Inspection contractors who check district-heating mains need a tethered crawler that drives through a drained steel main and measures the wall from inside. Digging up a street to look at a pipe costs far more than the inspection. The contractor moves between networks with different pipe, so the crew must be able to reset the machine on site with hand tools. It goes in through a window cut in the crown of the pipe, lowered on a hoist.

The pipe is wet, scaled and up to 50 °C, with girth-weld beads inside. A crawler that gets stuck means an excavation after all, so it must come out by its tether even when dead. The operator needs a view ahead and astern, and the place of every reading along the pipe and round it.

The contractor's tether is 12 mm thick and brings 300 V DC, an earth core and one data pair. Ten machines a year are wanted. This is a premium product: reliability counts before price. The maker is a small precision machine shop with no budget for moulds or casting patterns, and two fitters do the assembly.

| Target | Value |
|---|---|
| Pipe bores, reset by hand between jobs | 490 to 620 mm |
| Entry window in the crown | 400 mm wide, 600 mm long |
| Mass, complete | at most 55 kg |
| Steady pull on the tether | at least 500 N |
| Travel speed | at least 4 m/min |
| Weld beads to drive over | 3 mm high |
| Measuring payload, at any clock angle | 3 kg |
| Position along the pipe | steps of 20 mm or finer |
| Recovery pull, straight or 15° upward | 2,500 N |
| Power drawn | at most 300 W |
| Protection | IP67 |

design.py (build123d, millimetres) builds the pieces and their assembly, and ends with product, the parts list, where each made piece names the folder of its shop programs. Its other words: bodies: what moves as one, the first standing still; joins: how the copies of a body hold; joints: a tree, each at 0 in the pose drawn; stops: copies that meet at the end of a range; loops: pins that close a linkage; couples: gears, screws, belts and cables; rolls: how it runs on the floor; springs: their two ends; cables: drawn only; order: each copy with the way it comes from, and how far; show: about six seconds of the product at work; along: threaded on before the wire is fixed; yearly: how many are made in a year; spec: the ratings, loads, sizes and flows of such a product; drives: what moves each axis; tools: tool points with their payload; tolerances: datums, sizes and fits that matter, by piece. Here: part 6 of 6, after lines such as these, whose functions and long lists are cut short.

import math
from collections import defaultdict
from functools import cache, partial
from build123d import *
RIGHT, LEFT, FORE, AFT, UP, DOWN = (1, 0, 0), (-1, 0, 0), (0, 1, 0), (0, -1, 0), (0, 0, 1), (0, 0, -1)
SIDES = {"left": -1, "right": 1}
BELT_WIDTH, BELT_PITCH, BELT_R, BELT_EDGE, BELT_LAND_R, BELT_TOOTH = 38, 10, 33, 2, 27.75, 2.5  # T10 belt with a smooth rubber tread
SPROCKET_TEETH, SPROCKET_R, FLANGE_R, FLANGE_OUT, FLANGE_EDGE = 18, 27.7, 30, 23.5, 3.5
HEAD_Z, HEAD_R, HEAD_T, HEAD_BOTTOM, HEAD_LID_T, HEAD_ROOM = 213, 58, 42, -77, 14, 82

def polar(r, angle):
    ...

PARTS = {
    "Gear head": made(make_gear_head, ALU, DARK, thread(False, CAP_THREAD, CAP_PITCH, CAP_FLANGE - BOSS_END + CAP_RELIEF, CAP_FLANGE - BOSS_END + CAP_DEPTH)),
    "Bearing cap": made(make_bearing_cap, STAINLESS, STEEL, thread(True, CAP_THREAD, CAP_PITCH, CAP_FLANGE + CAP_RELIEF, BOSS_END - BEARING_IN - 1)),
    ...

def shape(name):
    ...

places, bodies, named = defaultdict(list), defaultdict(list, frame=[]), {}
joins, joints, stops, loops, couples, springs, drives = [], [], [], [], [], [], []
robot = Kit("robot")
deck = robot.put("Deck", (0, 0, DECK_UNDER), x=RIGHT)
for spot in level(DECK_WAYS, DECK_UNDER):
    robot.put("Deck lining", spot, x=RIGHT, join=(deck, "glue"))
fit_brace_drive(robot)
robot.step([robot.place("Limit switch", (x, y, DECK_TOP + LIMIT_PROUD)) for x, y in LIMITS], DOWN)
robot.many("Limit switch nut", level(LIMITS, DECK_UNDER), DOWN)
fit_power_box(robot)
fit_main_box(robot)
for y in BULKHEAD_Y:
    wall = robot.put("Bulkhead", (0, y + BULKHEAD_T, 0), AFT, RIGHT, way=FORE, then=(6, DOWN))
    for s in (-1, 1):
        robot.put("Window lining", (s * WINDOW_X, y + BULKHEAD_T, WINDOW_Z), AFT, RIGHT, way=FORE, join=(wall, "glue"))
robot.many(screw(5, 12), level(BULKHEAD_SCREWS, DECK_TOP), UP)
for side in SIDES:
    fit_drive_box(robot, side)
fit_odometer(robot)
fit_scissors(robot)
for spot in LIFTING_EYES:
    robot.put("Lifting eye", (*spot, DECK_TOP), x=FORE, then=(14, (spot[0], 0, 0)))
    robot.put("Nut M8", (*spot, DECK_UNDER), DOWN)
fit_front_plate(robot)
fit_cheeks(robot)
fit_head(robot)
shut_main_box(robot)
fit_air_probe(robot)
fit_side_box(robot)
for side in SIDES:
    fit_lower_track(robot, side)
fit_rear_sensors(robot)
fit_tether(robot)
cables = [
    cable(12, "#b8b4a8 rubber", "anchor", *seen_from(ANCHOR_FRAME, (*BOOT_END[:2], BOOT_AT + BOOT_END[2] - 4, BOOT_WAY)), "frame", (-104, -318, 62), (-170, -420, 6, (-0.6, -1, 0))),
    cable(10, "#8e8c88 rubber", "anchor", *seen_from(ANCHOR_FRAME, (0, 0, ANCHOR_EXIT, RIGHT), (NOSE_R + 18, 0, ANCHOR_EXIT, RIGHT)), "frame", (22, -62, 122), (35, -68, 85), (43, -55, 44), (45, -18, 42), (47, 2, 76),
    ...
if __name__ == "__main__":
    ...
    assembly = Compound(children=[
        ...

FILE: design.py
        *[at * shape("Power box") for at in places["Power box"]],  # Power box
        *[at * shape("Converter brick") for at in places["Converter brick"]],  # Converter brick
        *[at * shape("Cap screw M3x20") for at in places["Cap screw M3x20"]],  # Cap screw M3x20
        *[at * shape("Brake resistor") for at in places["Brake resistor"]],  # Brake resistor
        *[at * shape("Cap screw M4x8") for at in places["Cap screw M4x8"]],  # Cap screw M4x8
        *[at * shape("Leak probe") for at in places["Leak probe"]],  # Leak probe
        *[at * shape("Fuse holder") for at in places["Fuse holder"]],  # Fuse holder
        *[at * shape("Test valve") for at in places["Test valve"]],  # Test valve
        *[at * shape("Gland") for at in places["Gland"]],  # Gland
        *[at * shape("Tail socket") for at in places["Tail socket"]],  # Tail socket
        *[at * shape("Earth lug") for at in places["Earth lug"]],  # Earth lug
        *[at * shape("Cap screw M4x6") for at in places["Cap screw M4x6"]],  # Cap screw M4x6
        *[at * shape("Gap pad") for at in places["Gap pad"]],  # Gap pad
        *[at * shape("Pillar M3x8") for at in places["Pillar M3x8"]],  # Pillar M3x8
        *[at * shape("Power board") for at in places["Power board"]],  # Power board
        *[at * shape("Cap screw M3x6") for at in places["Cap screw M3x6"]],  # Cap screw M3x6
        *[at * shape("Power box seal") for at in places["Power box seal"]],  # Power box seal
        *[at * shape("Cap screw M4x60") for at in places["Cap screw M4x60"]],  # Cap screw M4x60
        *[at * shape("Flat screw M4x16") for at in places["Flat screw M4x16"]],  # Flat screw M4x16
        *[at * shape("Main box") for at in places["Main box"]],  # Main box
        *[at * shape("Way sleeve") for at in places["Way sleeve"]],  # Way sleeve
        *[at * shape("Angle socket") for at in places["Angle socket"]],  # Angle socket
        *[at * shape("Large angle socket") for at in places["Large angle socket"]],  # Large angle socket
        *[at * shape("Plug") for at in places["Plug"]],  # Plug
        *[at * shape("O-ring 22") for at in places["O-ring 22"]],  # O-ring 22
        *[at * shape("Fork bracket") for at in places["Fork bracket"]],  # Fork bracket
        *[at * shape("Guard fork") for at in places["Guard fork"]],  # Guard fork
        *[at * shape("Guard roller") for at in places["Guard roller"]],  # Guard roller
        *[at * shape("Pin 4x20") for at in places["Pin 4x20"]],  # Pin 4x20
        *[at * shape("Cap screw M5x20") for at in places["Cap screw M5x20"]],  # Cap screw M5x20
        *[at * shape("Bulkhead") for at in places["Bulkhead"]],  # Bulkhead
        *[at * shape("Window lining") for at in places["Window lining"]],  # Window lining
        *[at * shape("Cap screw M5x12") for at in places["Cap screw M5x12"]],  # Cap screw M5x12
        *[at * shape("Left drive box") for at in places["Left drive box"]],  # Left drive box
        *[at * shape("Drive box foot seal") for at in places["Drive box foot seal"]],  # Drive box foot seal
        *[at * shape("Motor socket") for at in places["Motor socket"]],  # Motor socket
        *[at * shape("Motor plug") for at in places["Motor plug"]],  # Motor plug
        *[at * shape("Driver board") for at in places["Driver board"]],  # Driver board
        *[at * shape("Pillar M3x22") for at in places["Pillar M3x22"]],  # Pillar M3x22
        *[at * shape("Drive box seal") for at in places["Drive box seal"]],  # Drive box seal
        *[at * shape("Drive pan") for at in places["Drive pan"]],  # Drive pan
        *[at * shape("Desiccator") for at in places["Desiccator"]],  # Desiccator
        *[at * shape("Right drive box") for at in places["Right drive box"]],  # Right drive box
        *[at * shape("Drive lid") for at in places["Drive lid"]],  # Drive lid
        *[at * shape("Cable finger") for at in places["Cable finger"]],  # Cable finger
        *[at * shape("Button screw M3x8") for at in places["Button screw M3x8"]],  # Button screw M3x8
        *[at * shape("Odometer bracket") for at in places["Odometer bracket"]],  # Odometer bracket
        *[at * shape("Pin 8x20") for at in places["Pin 8x20"]],  # Pin 8x20
        *[at * shape("Odometer arm") for at in places["Odometer arm"]],  # Odometer arm
        *[at * shape("Pivot bush") for at in places["Pivot bush"]],  # Pivot bush
        *[at * shape("Odometer encoder") for at in places["Odometer encoder"]],  # Odometer encoder
        *[at * shape("Odometer wheel") for at in places["Odometer wheel"]],  # Odometer wheel
        *[at * shape("Shoulder screw 10x12") for at in places["Shoulder screw 10x12"]],  # Shoulder screw 10x12
        *[at * shape("Nut M4") for at in places["Nut M4"]],  # Nut M4
        *[at * shape("Cap screw M4x20") for at in places["Cap screw M4x20"]],  # Cap screw M4x20
        *[at * shape("Cap screw M4x35") for at in places["Cap screw M4x35"]],  # Cap screw M4x35
        *[at * shape("Odometer spring") for at in places["Odometer spring"]],  # Odometer spring
        *[at * shape("Inner link") for at in places["Inner link"]],  # Inner link
        *[at * shape("Outer link") for at in places["Outer link"]],  # Outer link
        *[at * shape("Rail") for at in places["Rail"]],  # Rail
        *[at * shape("Inner roller") for at in places["Inner roller"]],  # Inner roller
        *[at * shape("Outer roller") for at in places["Outer roller"]],  # Outer roller
        *[at * shape("Pin 10x32") for at in places["Pin 10x32"]],  # Pin 10x32
        *[at * shape("Gear head") for at in places["Gear head"]],  # Gear head
        *[at * shape("Bevel shim") for at in places["Bevel shim"]],  # Bevel shim
        *[at * shape("Output shaft") for at in places["Output shaft"]],  # Output shaft
        *[at * shape("Bevel key") for at in places["Bevel key"]],  # Bevel key
        *[at * shape("Bevel wheel") for at in places["Bevel wheel"]],  # Bevel wheel
        *[at * shape("Bearing 6902 inner") for at in places["Bearing 6902 inner"]],  # Bearing 6902 inner
        *[at * shape("Bearing 6902 outer") for at in places["Bearing 6902 outer"]],  # Bearing 6902 outer
        *[at * shape("Bearing cap") for at in places["Bearing cap"]],  # Bearing cap
        *[at * shape("O-ring 38") for at in places["O-ring 38"]],  # O-ring 38
        *[at * shape("Shaft seal") for at in places["Shaft seal"]],  # Shaft seal
        *[at * shape("Track gearmotor") for at in places["Track gearmotor"]],  # Track gearmotor
        *[at * shape("Track gearmotor shaft") for at in places["Track gearmotor shaft"]],  # Track gearmotor shaft
        *[at * shape("Motor flange") for at in places["Motor flange"]],  # Motor flange
        *[at * shape("Needle bush") for at in places["Needle bush"]],  # Needle bush
        *[at * shape("O-ring 40.5") for at in places["O-ring 40.5"]],  # O-ring 40.5
        *[at * shape("Bevel pinion") for at in places["Bevel pinion"]],  # Bevel pinion
        *[at * shape("Pinion shim") for at in places["Pinion shim"]],  # Pinion shim
        *[at * shape("Pinion washer") for at in places["Pinion washer"]],  # Pinion washer
        *[at * shape("Spring pin") for at in places["Spring pin"]],  # Spring pin
        *[at * shape("O-ring 42") for at in places["O-ring 42"]],  # O-ring 42
        *[at * shape("Motor tube") for at in places["Motor tube"]],  # Motor tube
        *[at * shape("End plug") for at in places["End plug"]],  # End plug
        *[at * shape("Sprocket") for at in places["Sprocket"]],  # Sprocket
        *[at * shape("Sprocket washer") for at in places["Sprocket washer"]],  # Sprocket washer
        *[at * shape("Flat screw M4x12") for at in places["Flat screw M4x12"]],  # Flat screw M4x12
        *[at * shape("Upper side plate") for at in places["Upper side plate"]],  # Upper side plate
        *[at * shape("Skid") for at in places["Skid"]],  # Skid
        *[at * shape("Wear strip") for at in places["Wear strip"]],  # Wear strip
        *[at * shape("Button screw M3x12") for at in places["Button screw M3x12"]],  # Button screw M3x12
        *[at * shape("Button screw M5x16") for at in places["Button screw M5x16"]],  # Button screw M5x16
        *[at * shape("Idler") for at in places["Idler"]],  # Idler
        *[at * shape("Idler axle") for at in places["Idler axle"]],  # Idler axle
        *[at * shape("Bearing 6001 inner") for at in places["Bearing 6001 inner"]],  # Bearing 6001 inner
        *[at * shape("Bearing 6001 outer") for at in places["Bearing 6001 outer"]],  # Bearing 6001 outer
        *[at * shape("Idler seal") for at in places["Idler seal"]],  # Idler seal
        *[at * shape("Belt") for at in places["Belt"]],  # Belt
        *[at * shape("Pull screw M3x20") for at in places["Pull screw M3x20"]],  # Pull screw M3x20
        *[at * shape("Rail spacer") for at in places["Rail spacer"]],  # Rail spacer
        *[at * shape("Cap screw M6x40") for at in places["Cap screw M6x40"]],  # Cap screw M6x40
        *[at * shape("Conduit") for at in places["Conduit"]],  # Conduit
        *[at * shape("Conduit clip") for at in places["Conduit clip"]],  # Conduit clip
        *[at * shape("Button screw M3x4") for at in places["Button screw M3x4"]],  # Button screw M3x4
        *[at * shape("Lifting eye") for at in places["Lifting eye"]],  # Lifting eye
        *[at * shape("Nut M8") for at in places["Nut M8"]],  # Nut M8
        *[at * shape("Front plate") for at in places["Front plate"]],  # Front plate
        *[at * shape("Pin 5x16") for at in places["Pin 5x16"]],  # Pin 5x16
        *[at * shape("Left cheek") for at in places["Left cheek"]],  # Left cheek
        *[at * shape("Right cheek") for at in places["Right cheek"]],  # Right cheek
        *[at * shape("Tow bar") for at in places["Tow bar"]],  # Tow bar
        *[at * shape("Left fender") for at in places["Left fender"]],  # Left fender
        *[at * shape("Right fender") for at in places["Right fender"]],  # Right fender
        *[at * shape("Head housing") for at in places["Head housing"]],  # Head housing
        *[at * shape("Head lid") for at in places["Head lid"]],  # Head lid
        *[at * shape("Bearing 6806 inner") for at in places["Bearing 6806 inner"]],  # Bearing 6806 inner
        *[at * shape("Bearing 6806 outer") for at in places["Bearing 6806 outer"]],  # Bearing 6806 outer
        *[at * shape("Head seal") for at in places["Head seal"]],  # Head seal
        *[at * shape("O-ring 87") for at in places["O-ring 87"]],  # O-ring 87
        *[at * shape("Head shaft") for at in places["Head shaft"]],  # Head shaft
        *[at * shape("Wheel spacer") for at in places["Wheel spacer"]],  # Wheel spacer
        *[at * shape("Wheel key") for at in places["Wheel key"]],  # Wheel key
        *[at * shape("Worm wheel") for at in places["Worm wheel"]],  # Worm wheel
        *[at * shape("Shaft nut") for at in places["Shaft nut"]],  # Shaft nut
        *[at * shape("Stepper") for at in places["Stepper"]],  # Stepper
        *[at * shape("Stepper shaft") for at in places["Stepper shaft"]],  # Stepper shaft
        *[at * shape("Stepper plate") for at in places["Stepper plate"]],  # Stepper plate
        *[at * shape("Flat screw M3x10") for at in places["Flat screw M3x10"]],  # Flat screw M3x10
        *[at * shape("Worm") for at in places["Worm"]],  # Worm
        *[at * shape("Bearing 6900 inner") for at in places["Bearing 6900 inner"]],  # Bearing 6900 inner
        *[at * shape("Bearing 6900 outer") for at in places["Bearing 6900 outer"]],  # Bearing 6900 outer
        *[at * shape("Set screw M4x4") for at in places["Set screw M4x4"]],  # Set screw M4x4
        *[at * shape("Worm cap") for at in places["Worm cap"]],  # Worm cap
        *[at * shape("Head encoder") for at in places["Head encoder"]],  # Head encoder
        *[at * shape("Head encoder ring") for at in places["Head encoder ring"]],  # Head encoder ring
        *[at * shape("Cap screw M3x8") for at in places["Cap screw M3x8"]],  # Cap screw M3x8
        *[at * shape("Pin 6x20") for at in places["Pin 6x20"]],  # Pin 6x20
        *[at * shape("Rotor plate") for at in places["Rotor plate"]],  # Rotor plate
        *[at * shape("Rotor junction") for at in places["Rotor junction"]],  # Rotor junction
        *[at * shape("Board spacer") for at in places["Board spacer"]],  # Board spacer
        *[at * shape("Pulser board") for at in places["Pulser board"]],  # Pulser board
        *[at * shape("Cap screw M3x10") for at in places["Cap screw M3x10"]],  # Cap screw M3x10
        *[at * shape("Coaxial socket") for at in places["Coaxial socket"]],  # Coaxial socket
        *[at * shape("Lead socket") for at in places["Lead socket"]],  # Lead socket
        *[at * shape("Coaxial plug") for at in places["Coaxial plug"]],  # Coaxial plug
        *[at * shape("Lead plug") for at in places["Lead plug"]],  # Lead plug
        *[at * shape("Camera seal") for at in places["Camera seal"]],  # Camera seal
        *[at * shape("Camera housing") for at in places["Camera housing"]],  # Camera housing
        *[at * shape("Camera") for at in places["Camera"]],  # Camera
        *[at * shape("Lamp board") for at in places["Lamp board"]],  # Lamp board
        *[at * shape("Button screw M3x6") for at in places["Button screw M3x6"]],  # Button screw M3x6
        *[at * shape("O-ring 28.5") for at in places["O-ring 28.5"]],  # O-ring 28.5
        *[at * shape("Lamp window") for at in places["Lamp window"]],  # Lamp window
        *[at * shape("Lamp bezel") for at in places["Lamp bezel"]],  # Lamp bezel
        *[at * shape("O-ring 19.5") for at in places["O-ring 19.5"]],  # O-ring 19.5
        *[at * shape("Lens window") for at in places["Lens window"]],  # Lens window
        *[at * shape("Lens bezel") for at in places["Lens bezel"]],  # Lens bezel
        *[at * shape("Set screw M3x10") for at in places["Set screw M3x10"]],  # Set screw M3x10
        *[at * shape("Set screw M3x12") for at in places["Set screw M3x12"]],  # Set screw M3x12
        *[at * shape("Port screw") for at in places["Port screw"]],  # Port screw
        *[at * shape("Camera lid") for at in places["Camera lid"]],  # Camera lid
        *[at * shape("Camera socket") for at in places["Camera socket"]],  # Camera socket
        *[at * shape("Cap screw M4x55") for at in places["Cap screw M4x55"]],  # Cap screw M4x55
        *[at * shape("Guide block") for at in places["Guide block"]],  # Guide block
        *[at * shape("Arm bush") for at in places["Arm bush"]],  # Arm bush
        *[at * shape("Arm rod") for at in places["Arm rod"]],  # Arm rod
        *[at * shape("Crosshead") for at in places["Crosshead"]],  # Crosshead
        *[at * shape("Spindle nut") for at in places["Spindle nut"]],  # Spindle nut
        *[at * shape("Home flag") for at in places["Home flag"]],  # Home flag

        *[at * shape("Flat screw M5x20") for at in places["Flat screw M5x20"]],  # Flat screw M5x20
        *[at * shape("Probe bar") for at in places["Probe bar"]],  # Probe bar
        *[at * shape("Float bush") for at in places["Float bush"]],  # Float bush
        *[at * shape("Float liner") for at in places["Float liner"]],  # Float liner
        *[at * shape("Probe grommet") for at in places["Probe grommet"]],  # Probe grommet
        *[at * shape("Home switch") for at in places["Home switch"]],  # Home switch
        *[at * shape("Home switch nut") for at in places["Home switch nut"]],  # Home switch nut
        *[at * shape("Flat screw M5x16") for at in places["Flat screw M5x16"]],  # Flat screw M5x16
        *[at * shape("Bridge") for at in places["Bridge"]],  # Bridge
        *[at * shape("Probe sleeve") for at in places["Probe sleeve"]],  # Probe sleeve
        *[at * shape("Lock ring") for at in places["Lock ring"]],  # Lock ring
        *[at * shape("Probe") for at in places["Probe"]],  # Probe
        *[at * shape("Probe shoe") for at in places["Probe shoe"]],  # Probe shoe
        *[at * shape("Probe roller") for at in places["Probe roller"]],  # Probe roller
        *[at * shape("Yoke") for at in places["Yoke"]],  # Yoke
        *[at * shape("Float flag") for at in places["Float flag"]],  # Float flag
        *[at * shape("Pin 5x12") for at in places["Pin 5x12"]],  # Pin 5x12
        *[at * shape("Probe spring") for at in places["Probe spring"]],  # Probe spring
        *[at * shape("Shoulder screw 8x60") for at in places["Shoulder screw 8x60"]],  # Shoulder screw 8x60
        *[at * shape("Spindle drive") for at in places["Spindle drive"]],  # Spindle drive
        *[at * shape("Spindle") for at in places["Spindle"]],  # Spindle
        *[at * shape("Tail block") for at in places["Tail block"]],  # Tail block
        *[at * shape("Flat screw M3x16") for at in places["Flat screw M3x16"]],  # Flat screw M3x16
        *[at * shape("Slip ring") for at in places["Slip ring"]],  # Slip ring
        *[at * shape("Slip ring rotor") for at in places["Slip ring rotor"]],  # Slip ring rotor
        *[at * shape("Slip ring plate") for at in places["Slip ring plate"]],  # Slip ring plate
        *[at * shape("Slip ring sleeve") for at in places["Slip ring sleeve"]],  # Slip ring sleeve
        *[at * shape("Head slide") for at in places["Head slide"]],  # Head slide
        *[at * shape("Large plug") for at in places["Large plug"]],  # Large plug
        *[at * shape("Cap screw M6x30") for at in places["Cap screw M6x30"]],  # Cap screw M6x30
        *[at * shape("Clamp washer") for at in places["Clamp washer"]],  # Clamp washer
        *[at * shape("Cap screw M8x35") for at in places["Cap screw M8x35"]],  # Cap screw M8x35
        *[at * shape("Controller board") for at in places["Controller board"]],  # Controller board
        *[at * shape("Pillar M3x25") for at in places["Pillar M3x25"]],  # Pillar M3x25
        *[at * shape("Modem") for at in places["Modem"]],  # Modem
        *[at * shape("Main box seal") for at in places["Main box seal"]],  # Main box seal
        *[at * shape("Ribbed cover") for at in places["Ribbed cover"]],  # Ribbed cover
        *[at * shape("Cover screw M3x10") for at in places["Cover screw M3x10"]],  # Cover screw M3x10
        *[at * shape("Cable saddle") for at in places["Cable saddle"]],  # Cable saddle
        *[at * shape("Spacer") for at in places["Spacer"]],  # Spacer
        *[at * shape("Air probe holder") for at in places["Air probe holder"]],  # Air probe holder
        *[at * shape("Air probe") for at in places["Air probe"]],  # Air probe
        *[at * shape("Probe plug") for at in places["Probe plug"]],  # Probe plug
        *[at * shape("Cap screw M4x45") for at in places["Cap screw M4x45"]],  # Cap screw M4x45
        *[at * shape("Side box") for at in places["Side box"]],  # Side box
        *[at * shape("Buffer") for at in places["Buffer"]],  # Buffer
        *[at * shape("Button screw M3x16") for at in places["Button screw M3x16"]],  # Button screw M3x16
        *[at * shape("Sunk valve") for at in places["Sunk valve"]],  # Sunk valve
        *[at * shape("Side box seal") for at in places["Side box seal"]],  # Side box seal
        *[at * shape("Side lid") for at in places["Side lid"]],  # Side lid
        *[at * shape("Flat screw M4x55") for at in places["Flat screw M4x55"]],  # Flat screw M4x55
        *[at * shape("Side plate") for at in places["Side plate"]],  # Side plate
        *[at * shape("Plate lining") for at in places["Plate lining"]],  # Plate lining
        *[at * shape("Left outer plate") for at in places["Left outer plate"]],  # Left outer plate
        *[at * shape("Pull screw M3x25") for at in places["Pull screw M3x25"]],  # Pull screw M3x25
        *[at * shape("Leg") for at in places["Leg"]],  # Leg
        *[at * shape("Cap screw M8x25") for at in places["Cap screw M8x25"]],  # Cap screw M8x25
        *[at * shape("Right outer plate") for at in places["Right outer plate"]],  # Right outer plate
        *[at * shape("Camera angle") for at in places["Camera angle"]],  # Camera angle
        *[at * shape("Eye bolt") for at in places["Eye bolt"]],  # Eye bolt
        *[at * shape("Tube holder") for at in places["Tube holder"]],  # Tube holder
        *[at * shape("Pyrometer tube") for at in places["Pyrometer tube"]],  # Pyrometer tube
        *[at * shape("Pyrometer window") for at in places["Pyrometer window"]],  # Pyrometer window
        *[at * shape("Pyrometer") for at in places["Pyrometer"]],  # Pyrometer
        *[at * shape("Set screw M4x5") for at in places["Set screw M4x5"]],  # Set screw M4x5
        *[at * shape("Tow lug") for at in places["Tow lug"]],  # Tow lug
        *[at * shape("Anchor ball") for at in places["Anchor ball"]],  # Anchor ball
        *[at * shape("Anchor ball seat") for at in places["Anchor ball seat"]],  # Anchor ball seat
        *[at * shape("Anchor body") for at in places["Anchor body"]],  # Anchor body
        *[at * shape("Tail relief") for at in places["Tail relief"]],  # Tail relief
        *[at * shape("Socket insert") for at in places["Socket insert"]],  # Socket insert
        *[at * shape("Set screw M4x12") for at in places["Set screw M4x12"]],  # Set screw M4x12
        *[at * shape("Anchor ear") for at in places["Anchor ear"]],  # Anchor ear
        *[at * shape("Collar link") for at in places["Collar link"]],  # Collar link
        *[at * shape("Tail plug") for at in places["Tail plug"]],  # Tail plug
        *[at * shape("Plug shell") for at in places["Plug shell"]],  # Plug shell
        *[at * shape("Plug insert") for at in places["Plug insert"]],  # Plug insert
        *[at * shape("O-ring 17.5") for at in places["O-ring 17.5"]],  # O-ring 17.5
        *[at * shape("Anchor nut") for at in places["Anchor nut"]],  # Anchor nut
        *[at * shape("Boot") for at in places["Boot"]],  # Boot
        *[at * shape("Set screw M3x4") for at in places["Set screw M3x4"]],  # Set screw M3x4
        *[at * shape("Hanger link") for at in places["Hanger link"]],  # Hanger link
        *[at * shape("Bridle spring") for at in places["Bridle spring"]],  # Bridle spring
        *[at * shape("Snap hook") for at in places["Snap hook"]],  # Snap hook
    ])

product = {
    "name": "Tethered three-track crawler for inspecting heating mains",
    "yearly": 10,
    "pieces": {name: PARTS[name][1] for name in places},
    "bodies": dict(bodies),
    "joins": joins,
    "joints": joints,
    "stops": stops,
    "loops": loops,
    "couples": couples,
    "springs": springs,
    "drives": drives,
    "cables": cables,
    "tolerances": {"together": [["Deck", "Front plate"], ["Deck", "Thrust block"]]},  # the dowel holes are reamed through both, once the brace's guide runs free
    "order": robot.steps,
    "rolls": {"along": list(FORE), "wheels": [["odometer wheel", named["odometer"]]]},
    "tools": [{"on": named["rotor"], "at": [0, 690, HEAD_Z], "payload_kg": 3}],
    "show": [
        {"light": True, "seconds": 0.3},
        {"move": {"brace": 120}, "seconds": 1.2},
        {"move": {"roll": 200, **{f"{side} drive": 360 * 200 / (SPROCKET_TEETH * BELT_PITCH) for side in (*SIDES, "upper")}}, "seconds": 1.4},
        {"move": {"head": 150}, "seconds": 0.9},
        {"move": {"arm 1": 90, "arm 2": 90}, "seconds": 0.8},
        {"move": {"head": 210}, "seconds": 0.9},
        {"move": {"arm 1": 0, "arm 2": 0}, "seconds": 0.6},
        {"move": {"head": 360}, "seconds": 0.7},
    ],
    "spec": {"grams": 50000, "volts": 300, "watts": 300, "ip": 67, "loads": [
        *({"on": "Anchor ball seat-1", "newtons": 2500, "way": [0, *(round(v, 3) for v in polar(1, 180 - rise))]} for rise in (0, 15)),
        *({"on": f"Lifting eye-{k}", "newtons": 500, "way": list(UP)} for k in (1, 2))]},
}
